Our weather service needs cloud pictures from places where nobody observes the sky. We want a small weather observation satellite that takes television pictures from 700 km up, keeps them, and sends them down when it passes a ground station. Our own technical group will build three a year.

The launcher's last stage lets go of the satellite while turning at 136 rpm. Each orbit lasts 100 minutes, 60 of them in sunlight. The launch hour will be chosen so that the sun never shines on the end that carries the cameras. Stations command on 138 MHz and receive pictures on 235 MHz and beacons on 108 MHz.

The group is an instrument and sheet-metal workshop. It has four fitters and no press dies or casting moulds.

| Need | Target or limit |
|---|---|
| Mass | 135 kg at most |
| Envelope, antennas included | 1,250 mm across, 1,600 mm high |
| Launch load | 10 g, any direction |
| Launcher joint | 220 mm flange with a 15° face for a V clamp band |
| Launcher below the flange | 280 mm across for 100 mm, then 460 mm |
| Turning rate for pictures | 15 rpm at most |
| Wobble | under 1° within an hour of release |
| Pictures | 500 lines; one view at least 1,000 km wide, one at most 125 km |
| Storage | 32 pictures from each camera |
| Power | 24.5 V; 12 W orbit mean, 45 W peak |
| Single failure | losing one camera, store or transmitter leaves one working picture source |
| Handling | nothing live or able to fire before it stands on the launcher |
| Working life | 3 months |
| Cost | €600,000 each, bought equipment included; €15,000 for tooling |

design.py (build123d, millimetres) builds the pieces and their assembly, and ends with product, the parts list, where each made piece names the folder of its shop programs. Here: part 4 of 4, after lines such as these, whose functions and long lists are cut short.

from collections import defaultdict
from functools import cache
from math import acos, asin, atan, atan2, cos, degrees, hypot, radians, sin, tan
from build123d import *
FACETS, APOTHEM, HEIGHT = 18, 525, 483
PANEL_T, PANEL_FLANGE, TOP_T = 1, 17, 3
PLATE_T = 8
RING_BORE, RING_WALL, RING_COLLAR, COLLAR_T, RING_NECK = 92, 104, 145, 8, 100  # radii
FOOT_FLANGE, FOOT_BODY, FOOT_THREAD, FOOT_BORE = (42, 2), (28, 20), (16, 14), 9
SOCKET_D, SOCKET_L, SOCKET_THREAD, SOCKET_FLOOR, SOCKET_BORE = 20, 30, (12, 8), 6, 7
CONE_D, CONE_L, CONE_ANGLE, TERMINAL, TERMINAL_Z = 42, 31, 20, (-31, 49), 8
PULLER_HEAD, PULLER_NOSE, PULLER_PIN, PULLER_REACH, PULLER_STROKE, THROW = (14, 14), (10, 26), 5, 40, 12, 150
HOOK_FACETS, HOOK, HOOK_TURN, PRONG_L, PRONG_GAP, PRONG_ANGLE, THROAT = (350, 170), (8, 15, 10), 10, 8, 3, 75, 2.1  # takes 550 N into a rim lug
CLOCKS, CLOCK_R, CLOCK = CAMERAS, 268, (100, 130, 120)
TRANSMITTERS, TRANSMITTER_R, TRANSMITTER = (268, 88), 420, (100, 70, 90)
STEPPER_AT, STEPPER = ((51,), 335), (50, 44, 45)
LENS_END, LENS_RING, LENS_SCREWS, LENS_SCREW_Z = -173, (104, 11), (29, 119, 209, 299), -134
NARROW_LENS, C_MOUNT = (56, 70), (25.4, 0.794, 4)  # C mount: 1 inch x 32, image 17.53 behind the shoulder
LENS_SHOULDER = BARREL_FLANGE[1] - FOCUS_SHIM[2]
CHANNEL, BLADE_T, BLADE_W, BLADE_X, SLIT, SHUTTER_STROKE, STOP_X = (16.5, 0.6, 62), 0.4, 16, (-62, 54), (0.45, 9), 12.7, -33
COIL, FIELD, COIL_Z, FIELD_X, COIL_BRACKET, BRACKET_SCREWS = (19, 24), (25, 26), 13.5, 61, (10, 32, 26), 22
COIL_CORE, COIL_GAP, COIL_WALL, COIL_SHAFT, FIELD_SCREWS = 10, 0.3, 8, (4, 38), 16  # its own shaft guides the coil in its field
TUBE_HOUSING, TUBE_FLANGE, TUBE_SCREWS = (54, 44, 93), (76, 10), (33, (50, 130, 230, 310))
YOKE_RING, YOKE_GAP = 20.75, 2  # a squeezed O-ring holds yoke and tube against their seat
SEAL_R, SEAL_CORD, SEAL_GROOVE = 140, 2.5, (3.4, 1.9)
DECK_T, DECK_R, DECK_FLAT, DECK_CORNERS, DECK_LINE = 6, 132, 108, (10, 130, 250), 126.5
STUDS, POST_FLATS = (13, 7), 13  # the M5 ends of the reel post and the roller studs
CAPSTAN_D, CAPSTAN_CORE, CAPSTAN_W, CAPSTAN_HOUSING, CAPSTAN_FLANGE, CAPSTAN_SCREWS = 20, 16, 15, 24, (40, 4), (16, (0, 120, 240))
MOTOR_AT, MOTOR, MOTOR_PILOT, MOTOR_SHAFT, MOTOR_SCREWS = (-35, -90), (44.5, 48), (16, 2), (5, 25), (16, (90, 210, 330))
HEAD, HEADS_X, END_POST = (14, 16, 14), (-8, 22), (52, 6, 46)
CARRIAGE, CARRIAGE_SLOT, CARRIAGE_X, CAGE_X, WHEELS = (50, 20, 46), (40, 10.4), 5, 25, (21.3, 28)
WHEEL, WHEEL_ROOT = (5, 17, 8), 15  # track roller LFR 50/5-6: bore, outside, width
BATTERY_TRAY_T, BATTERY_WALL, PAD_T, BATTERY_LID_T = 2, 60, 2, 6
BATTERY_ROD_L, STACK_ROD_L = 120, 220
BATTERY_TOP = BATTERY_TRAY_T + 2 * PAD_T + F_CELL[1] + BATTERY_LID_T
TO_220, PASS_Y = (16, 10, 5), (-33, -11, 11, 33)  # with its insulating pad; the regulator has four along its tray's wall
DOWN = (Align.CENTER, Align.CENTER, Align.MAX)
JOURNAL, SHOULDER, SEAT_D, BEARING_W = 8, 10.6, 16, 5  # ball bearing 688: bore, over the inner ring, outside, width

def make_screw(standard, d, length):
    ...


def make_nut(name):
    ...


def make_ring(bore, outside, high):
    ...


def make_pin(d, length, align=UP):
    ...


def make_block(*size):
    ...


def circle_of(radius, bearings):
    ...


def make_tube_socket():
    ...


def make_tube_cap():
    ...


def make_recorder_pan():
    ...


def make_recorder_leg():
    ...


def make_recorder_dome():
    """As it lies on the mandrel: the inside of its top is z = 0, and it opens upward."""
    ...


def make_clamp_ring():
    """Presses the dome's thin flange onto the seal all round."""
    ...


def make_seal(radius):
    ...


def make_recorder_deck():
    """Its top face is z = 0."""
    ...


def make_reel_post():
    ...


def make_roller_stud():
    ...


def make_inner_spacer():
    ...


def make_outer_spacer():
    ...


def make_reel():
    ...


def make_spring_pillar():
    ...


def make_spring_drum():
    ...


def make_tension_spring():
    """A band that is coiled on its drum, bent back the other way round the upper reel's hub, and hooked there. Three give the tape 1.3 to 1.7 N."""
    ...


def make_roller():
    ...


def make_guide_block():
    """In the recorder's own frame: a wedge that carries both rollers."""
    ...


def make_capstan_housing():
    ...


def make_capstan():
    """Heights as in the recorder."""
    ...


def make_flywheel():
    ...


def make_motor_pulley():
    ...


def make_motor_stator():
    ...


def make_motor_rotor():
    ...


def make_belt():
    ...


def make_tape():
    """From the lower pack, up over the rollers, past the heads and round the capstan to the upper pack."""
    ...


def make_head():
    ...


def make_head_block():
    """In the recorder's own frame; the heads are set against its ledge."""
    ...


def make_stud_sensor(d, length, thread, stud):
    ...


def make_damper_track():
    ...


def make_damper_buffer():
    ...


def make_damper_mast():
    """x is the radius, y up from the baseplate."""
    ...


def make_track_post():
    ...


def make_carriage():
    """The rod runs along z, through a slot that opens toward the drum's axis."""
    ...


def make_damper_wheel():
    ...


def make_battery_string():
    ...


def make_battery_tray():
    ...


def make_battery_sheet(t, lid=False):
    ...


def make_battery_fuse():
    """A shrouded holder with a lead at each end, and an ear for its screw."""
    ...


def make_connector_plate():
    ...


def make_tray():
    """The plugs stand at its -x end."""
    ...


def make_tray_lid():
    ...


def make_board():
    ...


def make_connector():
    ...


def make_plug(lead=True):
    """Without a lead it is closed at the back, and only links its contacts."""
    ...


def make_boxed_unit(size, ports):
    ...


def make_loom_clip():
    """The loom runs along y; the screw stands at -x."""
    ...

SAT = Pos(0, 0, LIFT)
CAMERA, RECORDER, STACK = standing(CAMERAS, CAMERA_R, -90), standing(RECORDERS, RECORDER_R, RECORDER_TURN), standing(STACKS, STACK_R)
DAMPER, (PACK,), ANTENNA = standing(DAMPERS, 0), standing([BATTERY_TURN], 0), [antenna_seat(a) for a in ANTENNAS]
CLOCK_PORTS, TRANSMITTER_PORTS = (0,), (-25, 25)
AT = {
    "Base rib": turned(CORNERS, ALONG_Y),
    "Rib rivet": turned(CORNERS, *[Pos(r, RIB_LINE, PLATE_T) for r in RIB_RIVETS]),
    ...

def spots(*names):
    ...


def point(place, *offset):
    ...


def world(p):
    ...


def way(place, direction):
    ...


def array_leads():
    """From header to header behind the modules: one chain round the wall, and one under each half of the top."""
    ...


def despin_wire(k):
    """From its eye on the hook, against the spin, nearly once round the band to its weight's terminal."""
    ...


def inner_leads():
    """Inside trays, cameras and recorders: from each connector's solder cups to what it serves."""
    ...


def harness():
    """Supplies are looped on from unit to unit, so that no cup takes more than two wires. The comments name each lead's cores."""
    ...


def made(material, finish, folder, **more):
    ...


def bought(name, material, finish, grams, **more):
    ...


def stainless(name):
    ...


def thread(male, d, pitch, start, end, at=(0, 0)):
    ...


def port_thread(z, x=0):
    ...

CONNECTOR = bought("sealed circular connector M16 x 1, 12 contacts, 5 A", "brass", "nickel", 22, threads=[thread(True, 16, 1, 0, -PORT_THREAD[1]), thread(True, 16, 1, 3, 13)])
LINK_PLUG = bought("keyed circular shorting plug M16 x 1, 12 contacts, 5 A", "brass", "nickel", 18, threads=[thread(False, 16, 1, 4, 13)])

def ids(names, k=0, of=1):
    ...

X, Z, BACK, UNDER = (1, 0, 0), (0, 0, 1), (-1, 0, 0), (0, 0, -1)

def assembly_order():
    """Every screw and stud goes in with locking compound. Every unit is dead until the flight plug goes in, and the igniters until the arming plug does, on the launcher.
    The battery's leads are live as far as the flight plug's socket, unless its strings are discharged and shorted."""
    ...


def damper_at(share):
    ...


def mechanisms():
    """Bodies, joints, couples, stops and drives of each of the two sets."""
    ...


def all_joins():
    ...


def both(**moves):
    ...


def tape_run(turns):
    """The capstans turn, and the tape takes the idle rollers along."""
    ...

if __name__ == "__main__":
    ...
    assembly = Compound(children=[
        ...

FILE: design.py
        *[SAT * p * make_seal(YOKE_RING) for p in AT["Yoke ring"]],  # Yoke ring
        *[SAT * p * make_tube_socket() for p in AT["Tube socket"]],  # Tube socket
        *[SAT * p * make_tube_cap() for p in AT["Tube cap"]],  # Tube cap
        *[SAT * p * make_screw("ISO7380", 3, 10) for p in AT["Cap screw"]],  # Cap screw
        *[SAT * p * make_recorder_pan() for p in AT["Recorder pan"]],  # Recorder pan
        *[SAT * p * make_seal(SEAL_R) for p in AT["Recorder seal"]],  # Recorder seal
        *[SAT * p * make_recorder_dome() for p in AT["Recorder dome"]],  # Recorder dome

        *[SAT * p * make_clamp_ring() for p in AT["Clamp ring"]],  # Clamp ring
        *[SAT * p * make_screw("ISO4762", 4, 16) for p in AT["Dome screw"]],  # Dome screw
        *[SAT * p * make_recorder_leg() for p in AT["Recorder leg"]],  # Recorder leg
        *[SAT * p * make_screw("ISO4762", 5, 65) for p in AT["Recorder bolt"]],  # Recorder bolt
        *[SAT * p * make_stud_sensor(11, 20, 8, 5) for p in AT["Pressure sensor"]],  # Pressure sensor
        *[SAT * p * make_recorder_deck() for p in AT["Recorder deck"]],  # Recorder deck
        *[SAT * p * make_screw("ISO4762", 4, 12) for p in AT["Deck screw"]],  # Deck screw
        *[SAT * p * make_reel_post() for p in AT["Reel post"]],  # Reel post
        *[SAT * p * make_nut("ISO7040 M5") for p in AT["Post nut"]],  # Post nut
        *[SAT * p * make_reel() for p in AT["Reel"]],  # Reel
        *[SAT * p * make_ring(JOURNAL, SHOULDER, BEARING_W) for p in AT["Reel inner ring"]],  # Reel inner ring
        *[SAT * p * make_ring(SHOULDER + 0.1, SEAT_D, BEARING_W) for p in AT["Reel outer ring"]],  # Reel outer ring
        *[SAT * p * make_inner_spacer() for p in AT["Reel spacer"]],  # Reel spacer
        *[SAT * p * make_ring(5.3, 10, 1) for p in AT["Reel washer"]],  # Reel washer
        *[SAT * p * make_nut("ISO7040 M5") for p in AT["Reel nut"]],  # Reel nut
        *[SAT * p * make_spring_pillar() for p in AT["Spring pillar"]],  # Spring pillar
        *[SAT * p * make_spring_drum() for p in AT["Spring drum"]],  # Spring drum
        *[SAT * p * make_tension_spring() for p in AT["Tension spring"]],  # Tension spring
        *[SAT * p * make_screw("ISO7380", 3, 30) for p in AT["Pillar screw"]],  # Pillar screw
        *[SAT * p * make_guide_block() for p in AT["Guide block"]],  # Guide block
        *[SAT * p * make_screw("ISO4762", 4, 12) for p in AT["Block screw"]],  # Block screw
        *[SAT * p * make_roller_stud() for p in AT["Roller stud"]],  # Roller stud
        *[SAT * p * make_roller() for p in AT["Tape roller"]],  # Tape roller
        *[SAT * p * make_ring(JOURNAL, SHOULDER, BEARING_W) for p in AT["Roller inner ring"]],  # Roller inner ring
        *[SAT * p * make_ring(SHOULDER + 0.1, SEAT_D, BEARING_W) for p in AT["Roller outer ring"]],  # Roller outer ring
        *[SAT * p * make_ring(5.3, 10, 1) for p in AT["Roller washer"]],  # Roller washer
        *[SAT * p * make_nut("ISO7040 M5") for p in AT["Roller nut"]],  # Roller nut
        *[SAT * p * make_capstan_housing() for p in AT["Capstan housing"]],  # Capstan housing
        *[SAT * p * make_screw("ISO4762", 3, 10) for p in AT["Capstan screw"]],  # Capstan screw
        *[SAT * p * make_ring(JOURNAL, SHOULDER, BEARING_W) for p in AT["Capstan inner ring"]],  # Capstan inner ring
        *[SAT * p * make_ring(SHOULDER + 0.1, SEAT_D, BEARING_W) for p in AT["Capstan outer ring"]],  # Capstan outer ring
        *[SAT * p * make_inner_spacer() for p in AT["Capstan spacer"]],  # Capstan spacer
        *[SAT * p * make_outer_spacer() for p in AT["Outer spacer"]],  # Outer spacer
        *[SAT * p * make_capstan() for p in AT["Capstan"]],  # Capstan
        *[SAT * p * make_ring(CAPSTAN_CORE, CAPSTAN_D, CAPSTAN_W) for p in AT["Capstan tyre"]],  # Capstan tyre
        *[SAT * p * make_flywheel() for p in AT["Flywheel"]],  # Flywheel
        *[SAT * p * make_screw("ISO4026", 3, 5) for p in AT["Flywheel screw"]],  # Flywheel screw
        *[SAT * p * make_ring(5.3, 10, 1) for p in AT["Capstan washer"]],  # Capstan washer
        *[SAT * p * make_nut("ISO7040 M5") for p in AT["Capstan nut"]],  # Capstan nut
        *[SAT * p * make_motor_stator() for p in AT["Motor stator"]],  # Motor stator
        *[SAT * p * make_motor_rotor() for p in AT["Motor rotor"]],  # Motor rotor
        *[SAT * p * make_screw("ISO4762", 3, 12) for p in AT["Motor screw"]],  # Motor screw
        *[SAT * p * make_motor_pulley() for p in AT["Motor pulley"]],  # Motor pulley
        *[SAT * p * make_screw("ISO4026", 3, 5) for p in AT["Pulley screw"]],  # Pulley screw
        *[SAT * p * make_belt() for p in AT["Drive belt"]],  # Drive belt
        *[SAT * p * make_tape() for p in AT["Tape"]],  # Tape
        *[SAT * p * make_head_block() for p in AT["Head block"]],  # Head block
        *[SAT * p * make_head() for p in AT["Record head"]],  # Record head
        *[SAT * p * make_head() for p in AT["Erase head"]],  # Erase head
        *[SAT * p * make_screw("ISO4762", 4, 45) for p in AT["Head screw"]],  # Head screw
        *[SAT * p * make_stud_sensor(*END_POST[1:], 4, DECK_T) for p in AT["Tape end post"]],  # Tape end post
        *[SAT * p * make_damper_mast() for p in AT["Damper mast"]],  # Damper mast
        *[SAT * p * make_screw("ISO4762", 5, 12) for p in AT["Mast screw"]],  # Mast screw
        *[SAT * p * make_damper_track() for p in AT["Damper track"]],  # Damper track
        *[SAT * p * make_damper_buffer() for p in AT["Damper buffer"]],  # Damper buffer
        *[SAT * p * make_track_post() for p in AT["Track post"]],  # Track post
        *[SAT * p * make_screw("ISO4762", 5, 12) for p in AT["Track post screw"]],  # Track post screw
        *[SAT * p * make_screw("ISO4026", 4, 6) for p in AT["Track screw"]],  # Track screw
        *[SAT * p * make_carriage() for p in AT["Damper carriage"]],  # Damper carriage
        *[SAT * p * make_damper_wheel() for p in AT["Damper wheel"]],  # Damper wheel
        *[SAT * p * make_ring(5.3, 10, 1) for p in AT["Wheel washer"]],  # Wheel washer
        *[SAT * p * make_pin(WHEEL[0], CARRIAGE[1]) for p in AT["Wheel pin"]],  # Wheel pin
        SAT * PACK * make_battery_tray(),  # Battery tray-1
        *[SAT * p * make_battery_sheet(PAD_T) for p in AT["Battery pad"]],  # Battery pad
        *[SAT * p * make_battery_string() for p in AT["Battery string"]],  # Battery string
        SAT * PACK * Pos(0, 0, BATTERY_TOP - BATTERY_LID_T) * make_battery_sheet(BATTERY_LID_T, True),  # Battery lid-1
        *[SAT * p * make_pin(5, BATTERY_ROD_L, DOWN) for p in AT["Battery rod"]],  # Battery rod
        *[SAT * p * make_nut("ISO7040 M5") for p in AT["Battery nut"]],  # Battery nut
        *[SAT * p * make_battery_fuse() for p in AT["Battery fuse"]],  # Battery fuse
        *[SAT * p * make_screw("ISO7380", 4, 8) for p in AT["Fuse screw"]],  # Fuse screw
        *[SAT * p * make_recorder_leg() for p in AT["Plate spacer"]],  # Plate spacer
        *[SAT * p * make_connector_plate() for p in AT["Connector plate"]],  # Connector plate
        *[SAT * p * make_screw("ISO4762", 5, 50) for p in AT["Plate screw"]],  # Plate screw
        *[SAT * p * make_loom_clip() for p in AT["Loom clip"]],  # Loom clip
        *[SAT * p * make_screw("ISO7380", 4, 8) for p in AT["Clip screw"]],  # Clip screw
        *[SAT * p * make_tray() for p in AT["Electronics tray"]],  # Electronics tray
        *[SAT * p * make_board() for p in AT["Camera board"]],  # Camera board
        *[SAT * p * make_board() for p in AT["Sweep board"]],  # Sweep board
        *[SAT * p * make_board() for p in AT["Modulator board"]],  # Modulator board
        *[SAT * p * make_board() for p in AT["Recorder board"]],  # Recorder board
        *[SAT * p * make_board() for p in AT["Receiver board"]],  # Receiver board
        *[SAT * p * make_board() for p in AT["Second receiver board"]],  # Second receiver board
        *[SAT * p * make_board() for p in AT["Beacon board"]],  # Beacon board
        *[SAT * p * make_board() for p in AT["Regulator board"]],  # Regulator board
        *[SAT * p * make_board() for p in AT["Control board"]],  # Control board
        *[SAT * p * make_board() for p in AT["Coupler board"]],  # Coupler board
        *[SAT * p * make_board() for p in AT["Sensor board"]],  # Sensor board
        *[SAT * p * make_block(*TO_220) for p in AT["Pass transistor"]],  # Pass transistor
        *[SAT * p * make_screw("ISO4762", 3, 8) for p in AT["Board screw"]],  # Board screw
        *[SAT * p * make_tray_lid() for p in AT["Tray lid"]],  # Tray lid
        *[SAT * p * make_pin(5, STACK_ROD_L, DOWN) for p in AT["Stack rod"]],  # Stack rod
        *[SAT * p * make_nut("ISO7040 M5") for p in AT["Stack nut"]],  # Stack nut
        *[SAT * p * make_boxed_unit(CLOCK, CLOCK_PORTS) for p in AT["Clock"]],  # Clock
        *[SAT * p * make_boxed_unit(TRANSMITTER, TRANSMITTER_PORTS) for p in AT["Transmitter"]],  # Transmitter
        *[SAT * p * make_boxed_unit(STEPPER, (0,)) for p in AT["Stepping switch"]],  # Stepping switch
        *[SAT * p * make_screw("ISO4762", 5, 12) for p in AT["Unit screw"]],  # Unit screw
        *[SAT * p * make_connector() for p in AT["Tray connector"]],  # Tray connector
        *[SAT * p * make_connector() for p in AT["Camera connector"]],  # Camera connector
        *[SAT * p * make_connector() for p in AT["Recorder connector"]],  # Recorder connector
        *[SAT * p * make_connector() for p in AT["Clock connector"]],  # Clock connector
        *[SAT * p * make_connector() for p in AT["Transmitter connector"]],  # Transmitter connector
        *[SAT * p * make_connector() for p in AT["Stepper connector"]],  # Stepper connector
        *[SAT * p * make_connector() for p in AT["Cover connector"]],  # Cover connector
        *[SAT * p * make_connector() for p in AT["Ground connector"]],  # Ground connector
        *[SAT * p * make_plug() for p in AT["Plug"]],  # Plug
        *[SAT * p * make_plug(False) for p in AT["Flight plug"]],  # Flight plug
        *[SAT * p * make_plug(False) for p in AT["Arming plug"]],  # Arming plug
    ])

    product = {
        "name": "TIROS I weather satellite",
        "yearly": 3,
        "pieces": {
            "Baseplate": made("aluminium 6061-T6", "aluminium", "baseplate", threads=[thread(False, 5, 0.8, PLATE_T, 0, p) for p in spots("Battery rod", "Stack rod")]),
            "Base rib": made("aluminium 5052-H32", "aluminium", "base_rib"),
            "Rib rivet": bought("solid rivet ISO 1051, countersunk, 4 x 16", "aluminium", "aluminium", 0.5, set=True),
            "Separation ring": made("aluminium 6061-T6", "aluminium", "separation_ring"),
            "Ring screw": stainless("ISO10642 M5x16"),
            "Collar rivet": {"bought": "RIVET 4x10.5", "material": "aluminium", "finish": "aluminium"},
            "Separation switch": bought("plunger switch M10 x 1, normally closed, 28 V 5 A", "stainless steel", "stainless steel", 30, threads=[thread(True, 10, 1, 0, COLLAR_T + 6)]),
            "Rim lug": made("aluminium 6061-T6", "aluminium", "rim_lug"),
            "Lug screw": stainless("ISO4762 M4x16"),
            "Grommet": bought("rubber grommet for a 14 mm hole, 8 mm panel", "silicone", "black rubber", 2),
            "Balance weight": made("brass C360", "brass", "balance_weight"),
            "Balance screw": stainless("ISO4762 M5x60"),
            "Side panel": made("aluminium 5052-H32", "#a6a99c paint", "side_panel"),
            "Despin panel": made("aluminium 5052-H32", "#a6a99c paint", "despin_panel"),
            "Horizon panel": made("aluminium 5052-H32", "#a6a99c paint", "horizon_panel"),
            "Bonding panel": made("aluminium 5052-H32", "#a6a99c paint", "bonding_panel"),
            "Bonding screw": stainless("ISO7380 M4x8"),
            "Bonding nut": stainless("ISO4032 M4"),
            "Corner post": made("aluminium 6061-T6", "aluminium", "corner_post"),
            "Sensor post": made("aluminium 6061-T6", "aluminium", "sensor_post"),
            "Post rivet": {"bought": "RIVET 4x12", "material": "aluminium", "finish": "aluminium"},
            "Eye block": made("aluminium 6061-T6", "aluminium", "eye_block"),
            "Eye block screw": stainless("ISO4762 M4x16"),
            "Upper weight": made("brass C360", "brass", "upper_weight"),
            "Upper weight screw": stainless("ISO4762 M4x30"),
            "Lifting eye": bought("eye bolt M6, 28 across, stainless", "stainless steel", "stainless steel", 22, threads=[thread(True, 6, 1, 0, -13)]),
            "Top panel": made("aluminium 5052-H32", "#ddd2c8 paint", "top_panel"),
            "Top rib": made("aluminium 5052-H32", "aluminium", "top_rib"),
            "Top hub": made("aluminium 5052-H32", "aluminium", "top_hub"),
            "Top rivet": bought("solid rivet ISO 1051, countersunk, 3 x 8", "aluminium", "aluminium", 0.2, set=True),
            "Hub rivet": {"bought": "RIVET 3x3", "material": "aluminium", "finish": "aluminium"},
            "Top screw": stainless("ISO10642 M3x10"),
            "Post screw": stainless("ISO4762 M4x16"),
            "Band screw": stainless("ISO7380 M5x10"),
            "Ring lead bush": bought("silicone cable bush 12 x 16", "silicone", "white plastic", 1),
            "Rim strap": made("copper", "copper", "rim_strap"),
            "Wire guide": made("stainless steel 304", "stainless steel", "wire_guide"),
            "Guide screw": stainless("ISO7380 M3x6"),
            "Module board": made("FR4", "#d0a650 plastic", "module_board"),
            "Cell string": bought("string of 80 silicon solar cells 10 x 20 with cover glasses, 32 V 45 mA", "glass", "#202a44 plastic", 40),
            "Half module board": made("FR4", "#d0a650 plastic", "half_module_board"),
            "Half cell string": bought("string of 40 silicon solar cells 10 x 20 with cover glasses, 16 V 45 mA", "glass", "#202a44 plastic", 20),
            "Short module board": made("FR4", "#d0a650 plastic", "short_module_board"),
            "Short cell string": bought("string of 20 silicon solar cells 10 x 20 with cover glasses, 8 V 45 mA", "glass", "#202a44 plastic", 10),
            "Sun mask": made("aluminium 5052-H32", "black paint", "sun_mask"),
            "Sun housing": made("aluminium 6061-T6", "black anodised aluminium", "sun_housing"),
            "Sun cell": bought("silicon photocell strip 8 x 120", "glass", "#202a44 plastic", 2),
            "Sun lead bush": bought("silicone cable bush 2.2 x 3.5", "silicone", "white plastic", 0.1),
            "Sun screw": stainless("ISO7380 M3x30"),
            "Mask screw": stainless("ISO4762 M2x5"),
            "Whip foot": made("aluminium 6061-T6", "aluminium", "whip_foot", threads=[thread(True, FOOT_THREAD[0], 1.5, -TOP_T, -FOOT_THREAD[1])]),
            "Whip foot nut": stainless("ISO4035 M16x1.5"),
            "Whip insulator": made("phenolic laminate", "#241a18 plastic", "whip_insulator"),
            "Whip washer": made("phenolic laminate", "#241a18 plastic", "whip_washer"),
            "Whip rod": made("stainless spring steel 301", "stainless steel", "whip_rod"),
            "Whip rod nut": stainless("ISO7040 M5"),
            "Antenna socket": made("aluminium 6061-T6", "aluminium", "antenna_socket", threads=[thread(True, SOCKET_THREAD[0], 1, -2, -SOCKET_THREAD[1])]),
            "Antenna sleeve": made("aluminium 6061-T6", "aluminium", "antenna_sleeve"),
            "Antenna bush": made("phenolic laminate", "#241a18 plastic", "antenna_bush"),
            "Antenna rod": made("stainless spring steel 301", "stainless steel", "antenna_rod"),
            "Rocket holder": made("aluminium 6061-T6", "aluminium", "rocket_holder"),
            "Holder screw": stainless("ISO4762 M4x16"),
            "Spin rocket": bought("solid spin rocket with igniter, 5 N s", "stainless steel", "stainless steel", 32),
            "Rocket screw": stainless("ISO7380 M4x5"),
            "Despin seat": made("aluminium 6061-T6", "aluminium", "despin_seat"),
            "Seat screw": stainless("ISO4762 M4x16"),
            "Despin weight": made("stainless steel 303", "stainless steel", "despin_weight"),
            "Wire terminal": bought("swage stud terminal M4 for 1.5 wire rope", "stainless steel", "stainless steel", 7, threads=[thread(True, 4, 0.7, 0, -2 * TERMINAL[0])]),
            "Terminal nut": stainless("ISO4032 M4"),
            "Pin puller": bought("pyrotechnic pin puller actuator M10 x 1, 12 stroke, 400 N", "stainless steel", "stainless steel", 28, threads=[thread(True, PULLER_NOSE[0], 1, 0, PLATE_T + 1)]),
            "Puller pin": bought("pyrotechnic pin puller actuator M10 x 1, 12 stroke, 400 N", "stainless steel", "stainless steel", 4),
            "Despin hook": made("stainless steel 303", "stainless steel", "despin_hook"),
            "Hook screw": stainless("ISO7380 M5x16"),
            "Horizon bracket": made("aluminium 6061-T6", "aluminium", "horizon_bracket"),
            "Horizon sensor": bought("infrared horizon sensor with germanium lens, 24 V 0.1 W", "aluminium", "black paint", 110),
            "Horizon screw": stainless("ISO4762 M4x16"),
            "Wide barrel": made("aluminium 6061-T6", "#857a66 paint", "wide_barrel"),
            "Narrow barrel": made("aluminium 6061-T6", "#857a66 paint", "narrow_barrel"),
            "Wide lens": bought("lens f/1.5, 104 degrees, C mount, iris locked at f/4", "aluminium", "black paint", 1250, threads=[thread(True, *C_MOUNT[:2], LENS_SHOULDER, LENS_SHOULDER + C_MOUNT[2])]),
            "Wide front glass": bought("lens f/1.5, 104 degrees, C mount, iris locked at f/4", "glass", "clear", 110),
            "Narrow lens": bought("lens 40 mm f/1.8, C mount, iris locked at f/4", "aluminium", "black paint", 330, threads=[thread(True, *C_MOUNT[:2], LENS_SHOULDER, LENS_SHOULDER + C_MOUNT[2])]),
            "Narrow front glass": bought("lens 40 mm f/1.8, C mount, iris locked at f/4", "glass", "clear", 25),
            "Lens screw": stainless("ISO7380 M4x6"),
            "Focus shim": bought("shim ring DIN 988 26 x 37 x 0.5, from a set of 0.1 to 1", "steel", "steel", 2),
            "Camera dowel": {"bought": "ISO2338 4x24"},
            "Camera base": made("aluminium 6061-T6", "black anodised aluminium", "camera_base"),
            "Camera screw": stainless("ISO4762 M5x30"),
            "Shutter stop": {"bought": "ISO2338 3x14"},
            "Housing dowel": {"bought": "ISO2338 3x14"},
            "Shutter magnet": {"bought": "MAGNET 8x3"},
            "Shutter blade": made("spring steel", "blackened steel", "shutter_blade"),
            "Shutter coil": bought("voice coil actuator 25 mm with guide shaft, 12.7 stroke, 3 N, 9 N peak, 24 V", "copper", "copper", 15, threads=[thread(False, 3, 0.5, 0, 7)]),
            "Blade screw": stainless("ISO7380 M3x6"),
            "Shutter field": bought("voice coil actuator 25 mm with guide shaft, 12.7 stroke, 3 N, 9 N peak, 24 V", "steel", "zinc steel", 60, threads=[thread(False, 3, 0.5, FIELD[1], FIELD[1] - 7, (k * FIELD_SCREWS / 2, 0)) for k in (-1, 1)]),
            "Field screw": stainless("ISO4762 M3x16"),
            "Coil bracket": made("aluminium 6061-T6", "aluminium", "coil_bracket"),
            "Bracket screw": stainless("ISO4762 M3x20"),
            "Tube housing": made("aluminium 6061-T6", "black anodised aluminium", "tube_housing"),
            "Housing screw": stainless("ISO4762 M3x16"),
            "Tube seat": made("acetal (POM)", "black plastic", "tube_seat"),
            "Vidicon": bought("half-inch vidicon tube, 500 lines", "glass", "clear", 20),
            "Yoke": bought("focus and deflection coil yoke for a half-inch vidicon", "copper", "copper", 520),
            "Yoke screw": stainless("ISO4026 M4x6"),
            "Target contact": bought("insulated spring contact pin M4, gold-plated, 1 N", "brass", "brass", 3, threads=[thread(True, 4, 0.7, 0, 1 - (TUBE_FLANGE[0] - TUBE_HOUSING[1]) / 2)]),
            "Yoke ring": {"bought": "ORING 39x2.5"},
            "Tube socket": bought("vidicon socket, 7 pins", "PTFE", "white plastic", 4),
            "Tube cap": made("aluminium 6061-T6", "black anodised aluminium", "tube_cap"),
            "Cap screw": stainless("ISO7380 M3x10"),
            "Recorder pan": made("aluminium 6061-T6", "aluminium", "recorder_pan"),
            "Recorder seal": {"bought": "ORING 277.5x2.5"},
            "Recorder dome": made("aluminium 5052-H32", "aluminium", "recorder_dome"),
            "Clamp ring": made("aluminium 6061-T6", "aluminium", "clamp_ring"),
            "Dome screw": stainless("ISO4762 M4x16"),
            "Recorder leg": made("aluminium 6061-T6", "aluminium", "recorder_leg"),
            "Recorder bolt": stainless("ISO4762 M5x65"),
            "Pressure sensor": bought("pressure sensor M8 x 1, 0 to 2 bar", "stainless steel", "stainless steel", 15, threads=[thread(True, 8, 1, 0, -5)]),
            "Recorder deck": made("aluminium 6061-T6", "black anodised aluminium", "recorder_deck"),
            "Deck screw": stainless("ISO4762 M4x12"),
            "Reel post": made("stainless steel 303", "stainless steel", "reel_post", threads=[thread(True, 5, 0.8, -1.6, -STUDS[0])]),
            "Post nut": stainless("ISO7040 M5"),
            "Reel": made("aluminium 6061-T6", "black anodised aluminium", "reel"),
            "Reel inner ring": {"bought": "BEARING 688"},
            "Reel outer ring": {"bought": "BEARING 688"},
            "Reel spacer": made("stainless steel 303", "stainless steel", "inner_spacer"),
            "Reel washer": stainless("ISO7089 M5"),
            "Reel nut": stainless("ISO7040 M5"),
            "Spring pillar": made("stainless steel 303", "stainless steel", "spring_pillar"),
            "Spring drum": made("acetal (POM)", "white plastic", "spring_drum"),
            "Tension spring": {**stainless("constant-torque spring band 6 x 0.1 x 2600, coiled 16 across"), "material": "stainless spring steel 301", "flexible": True},
            "Pillar screw": stainless("ISO7380 M3x30"),
            "Guide block": made("aluminium 6061-T6", "aluminium", "guide_block"),
            "Block screw": stainless("ISO4762 M4x12"),
            "Roller stud": made("stainless steel 303", "stainless steel", "roller_stud", threads=[thread(True, 5, 0.8, -1.6, -STUDS[1])]),
            "Tape roller": made("aluminium 6061-T6", "aluminium", "tape_roller"),
            "Roller inner ring": {"bought": "BEARING 688"},
            "Roller outer ring": {"bought": "BEARING 688"},
            "Roller washer": stainless("ISO7089 M5"),
            "Roller nut": stainless("ISO7040 M5"),
            "Capstan housing": made("aluminium 6061-T6", "aluminium", "capstan_housing"),
            "Capstan screw": stainless("ISO4762 M3x10"),
            "Capstan inner ring": {"bought": "BEARING 688"},
            "Capstan outer ring": {"bought": "BEARING 688"},
            "Capstan spacer": made("stainless steel 303", "stainless steel", "inner_spacer"),
            "Outer spacer": made("stainless steel 303", "stainless steel", "outer_spacer"),
            "Capstan": made("stainless steel 303", "stainless steel", "capstan"),
            "Capstan tyre": bought("ground rubber tyre 16 x 20 x 15", "rubber NBR", "black rubber", 2),
            "Flywheel": made("stainless steel 303", "stainless steel", "flywheel"),
            "Flywheel screw": stainless("ISO4026 M3x5"),
            "Capstan washer": stainless("ISO7089 M5"),
            "Capstan nut": stainless("ISO7040 M5"),
            "Motor stator": bought("hysteresis synchronous motor size 18, 24 V 400 Hz, 6000 rpm, 5 W", "steel", "stainless steel", 355, threads=[thread(False, 3, 0.5, 0, 8, p) for p in circle_of(*MOTOR_SCREWS)]),
            "Motor rotor": bought("hysteresis synchronous motor size 18, 24 V 400 Hz, 6000 rpm, 5 W", "steel", "stainless steel", 12),
            "Motor screw": stainless("ISO4762 M3x12"),
            "Motor pulley": made("stainless steel 303", "stainless steel", "motor_pulley"),
            "Pulley screw": stainless("ISO4026 M3x5"),
            "Drive belt": bought("seamless polyester flat belt 6 x 0.1, 0.4% short of its path", "PET", "#c88a30 plastic", 1, flexible=True),
            "Tape": bought("magnetic tape 9.5 mm x 122 m", "PET", "#5a3420 plastic", 70),
            "Head block": made("aluminium 6061-T6", "aluminium", "head_block"),
            "Record head": bought("record and playback tape head, two tracks", "steel", "stainless steel", 20, threads=[thread(False, 4, 0.7, 0, 9)]),
            "Erase head": bought("erase tape head", "steel", "stainless steel", 20, threads=[thread(False, 4, 0.7, 0, 9)]),
            "Head screw": stainless("ISO4762 M4x45"),
            "Tape end post": bought("end-of-tape contact post sensor M4, two rings", "brass", "nickel", 10, threads=[thread(True, 4, 0.7, 0, -DECK_T)]),
            "Damper mast": made("aluminium 5052-H32", "aluminium", "damper_mast"),
            "Mast screw": stainless("ISO4762 M5x12"),
            "Damper track": made("stainless steel 304", "stainless steel", "damper_track"),
            "Damper buffer": made("silicone", "black rubber", "damper_buffer"),
            "Track post": made("aluminium 6061-T6", "aluminium", "track_post"),
            "Track post screw": stainless("ISO4762 M5x12"),
            "Track screw": stainless("ISO4026 M4x6"),
            "Damper carriage": made("stainless steel 303", "stainless steel", "damper_carriage"),
            "Damper wheel": bought("track roller LFR 50/5-6, ball bearing with a round groove, open, degreased and dry-lubricated with MoS2", "steel", "steel", 8),
            "Wheel washer": stainless("ISO7089 M5"),
            "Wheel pin": {"bought": "ISO2338 5x20"},
            "Battery tray": made("aluminium 5052-H32", "aluminium", "battery_tray"),
            "Battery pad": made("silicone", "#b5482e rubber", "battery_pad"),
            "Battery string": bought("nickel-cadmium battery, 21 sleeved F cells, 25.2 V 4 Ah", "steel", "nickel", 5100),
            "Battery lid": made("aluminium 6061-T6", "aluminium", "battery_lid"),
            "Battery rod": stainless("ROD M5x120"),
            "Battery nut": stainless("ISO7040 M5"),
            "Battery fuse": bought("shrouded chassis fuse holder with a 5 x 20 fuse, 5 A slow", "PA6", "black plastic", 6),
            "Fuse screw": stainless("ISO7380 M4x8"),
            "Plate spacer": made("aluminium 6061-T6", "aluminium", "recorder_leg"),
            "Connector plate": made("aluminium 6061-T6", "aluminium", "connector_plate"),
            "Plate screw": stainless("ISO4762 M5x50"),
            "Loom clip": bought("nylon P-clip 24 mm", "PA6", "white plastic", 3),
            "Clip screw": stainless("ISO7380 M4x8"),
            "Electronics tray": made("aluminium 6061-T6", "#c9b070 anodised aluminium", "electronics_tray"),
            "Camera board": made("FR4", "green plastic", "camera_board"),
            "Sweep board": made("FR4", "green plastic", "sweep_board"),
            "Modulator board": made("FR4", "green plastic", "modulator_board"),
            "Recorder board": made("FR4", "green plastic", "recorder_board"),
            "Receiver board": made("FR4", "green plastic", "receiver_board"),
            "Second receiver board": made("FR4", "green plastic", "second_receiver_board"),
            "Beacon board": made("FR4", "green plastic", "beacon_board"),
            "Regulator board": made("FR4", "green plastic", "regulator_board"),
            "Control board": made("FR4", "green plastic", "control_board"),
            "Coupler board": made("FR4", "green plastic", "coupler_board"),
            "Sensor board": made("FR4", "green plastic", "sensor_board"),
            "Pass transistor": bought("power transistor BD912, TO-220, on an insulating pad", "PC", "black plastic", 1),
            "Board screw": stainless("ISO4762 M3x8"),
            "Tray lid": made("aluminium 6061-T6", "#c9b070 anodised aluminium", "tray_lid"),
            "Stack rod": stainless("ROD M5x220"),
            "Stack nut": stainless("ISO7040 M5"),
            "Clock": bought("programme clock and sequence timer, 24 V 0.3 W", "aluminium", "black paint", 2700, threads=[port_thread(CLOCK[2], x) for x in CLOCK_PORTS]),
            "Transmitter": bought("FM picture transmitter 235 MHz 2 W with converter, 24 V 14 W", "aluminium", "aluminium", 1400, threads=[port_thread(TRANSMITTER[2], x) for x in TRANSMITTER_PORTS]),
            "Stepping switch": bought("solenoid stepping switch, 8 ways, with igniter resistors, 24 V 3 A", "aluminium", "black paint", 320, threads=[port_thread(STEPPER[2])]),
            "Unit screw": stainless("ISO4762 M5x12"),
            "Tray connector": CONNECTOR,
            "Camera connector": CONNECTOR,
            "Recorder connector": CONNECTOR,
            "Clock connector": CONNECTOR,
            "Transmitter connector": CONNECTOR,
            "Stepper connector": CONNECTOR,
            "Cover connector": CONNECTOR,
            "Ground connector": CONNECTOR,
            "Plug": bought("keyed circular cable plug M16 x 1, 12 contacts, 5 A", "brass", "nickel", 30, threads=[thread(False, 16, 1, 4, 13)]),
            "Flight plug": LINK_PLUG,
            "Arming plug": LINK_PLUG,
        },
        **mechanisms(),
        "joins": all_joins(),
        "order": assembly_order(),
        # Each camera's dowel holes are reamed with its base, its barrel and the baseplate clamped together, and the three are marked as a set
        "tolerances": {"together": [["Baseplate", piece] for piece in ("Camera base", "Wide barrel", "Narrow barrel")]},
        # Rails. Array: 32 V, 19 W over an orbit and up to 2 A with the sun on the top; each module has its blocking diode.
        # Battery: three 25.2 V 4 Ah strings, each fused at its tag and charged through a 0.35 A limiter of its own.
        # Strings and array reach the regulator board only through the flight plug; without it all is off, and a charger takes its socket.
        # Main bus: 24.5 V, 2 A, from the regulator board, whose pass transistors lie on its tray's wall; it cuts out under 21 V.
        # It feeds the control, sensor and coupler boards, receivers, beacons and clocks.
        # A chain feeds its camera, sweep, modulator and recorder boards.
        # Each camera board drives its shutter coil (12 V, 0.5 A) and the vidicon's heater, and reads the target; each sweep board drives the yoke and the tube's grids.
        # Each recorder board drives its motor (0.6 A, both ways, and direct current to brake it) and heads, and reads the tape end post and the pressure sensor.
        # Firing line, red leads: straight from the battery, 5 A for 0.1 s (3 A for the stepping switch, 1 A for each of two igniters), through a fuse,
        # both separation switches, the control board's relay and the arming plug; there is no stop button.
        # Each pulse moves the stepping switch on: damper cages and despin catches by the clocks, then the five pairs of rockets by command.
        # The sensor board reads the sun cells and the horizon sensor. Black coaxial leads join radios, coupler and antennas, and bring in the targets' signals.
        "cables": [despin_wire(0), despin_wire(1)] + harness() + array_leads() + inner_leads(),
        "tools": [{"on": f"{kind} lens-1", "at": world(point(place, 0, 0, end)), "payload_kg": 0} for kind, place, end in zip(("Wide", "Narrow"), CAMERA, (LENS_END, -NARROW_LENS[1]))],
        "balances": True,  # it flies, steadied by its spin
        "stands": False,
        "mounted": ids("Lifting eye"),  # on the ground it hangs by these
        "spins": {"axis": [0, 0, 1], "at": world((0, 0, HEIGHT / 2))},
        "show": [
            {"move": {"spin": 45, **both(cage=PULLER_STROKE)}, "seconds": 0.3, "steady": True},
            {"move": {"spin": 180, **both(damper=damper_at(0.8))}, "seconds": 0.9, "steady": True},
            {"move": {"spin": 240, **both(catch=PULLER_STROKE, damper=damper_at(0.3))}, "seconds": 0.4, "steady": True},
            {"move": {"spin": 330, **both(weight=THROW, damper=damper_at(0.5))}, "seconds": 0.9, "steady": True},
            {"move": {"spin": 360, **both(shutter=SHUTTER_STROKE), **tape_run(2)}, "seconds": 0.8, "steady": True},
            {"move": {"spin": 390, **both(shutter=0), **tape_run(4)}, "seconds": 0.8, "steady": True},
            {"move": {"spin": 460, **tape_run(9)}, "seconds": 1.9, "steady": True},
        ],
        "spec": {"grams": 122700, "volts": 24.5, "watts": 45, "loads": [
            {"on": "Despin hook-1", "newtons": 550, "way": way(AT["Despin hook"][0], (0, -1, 0))},
            {"on": "Despin hook-2", "newtons": 550, "way": way(AT["Despin hook"][1], X), "at": world(point(AT["Despin hook"][1], PRONG_GAP + PRONG_L / 2 / tan(radians(PRONG_ANGLE)), HOOK[1] - HOOK[0] + PRONG_L / 2, 0))},
            {"in": "Recorder dome-1", "bar": 1}]},
    }
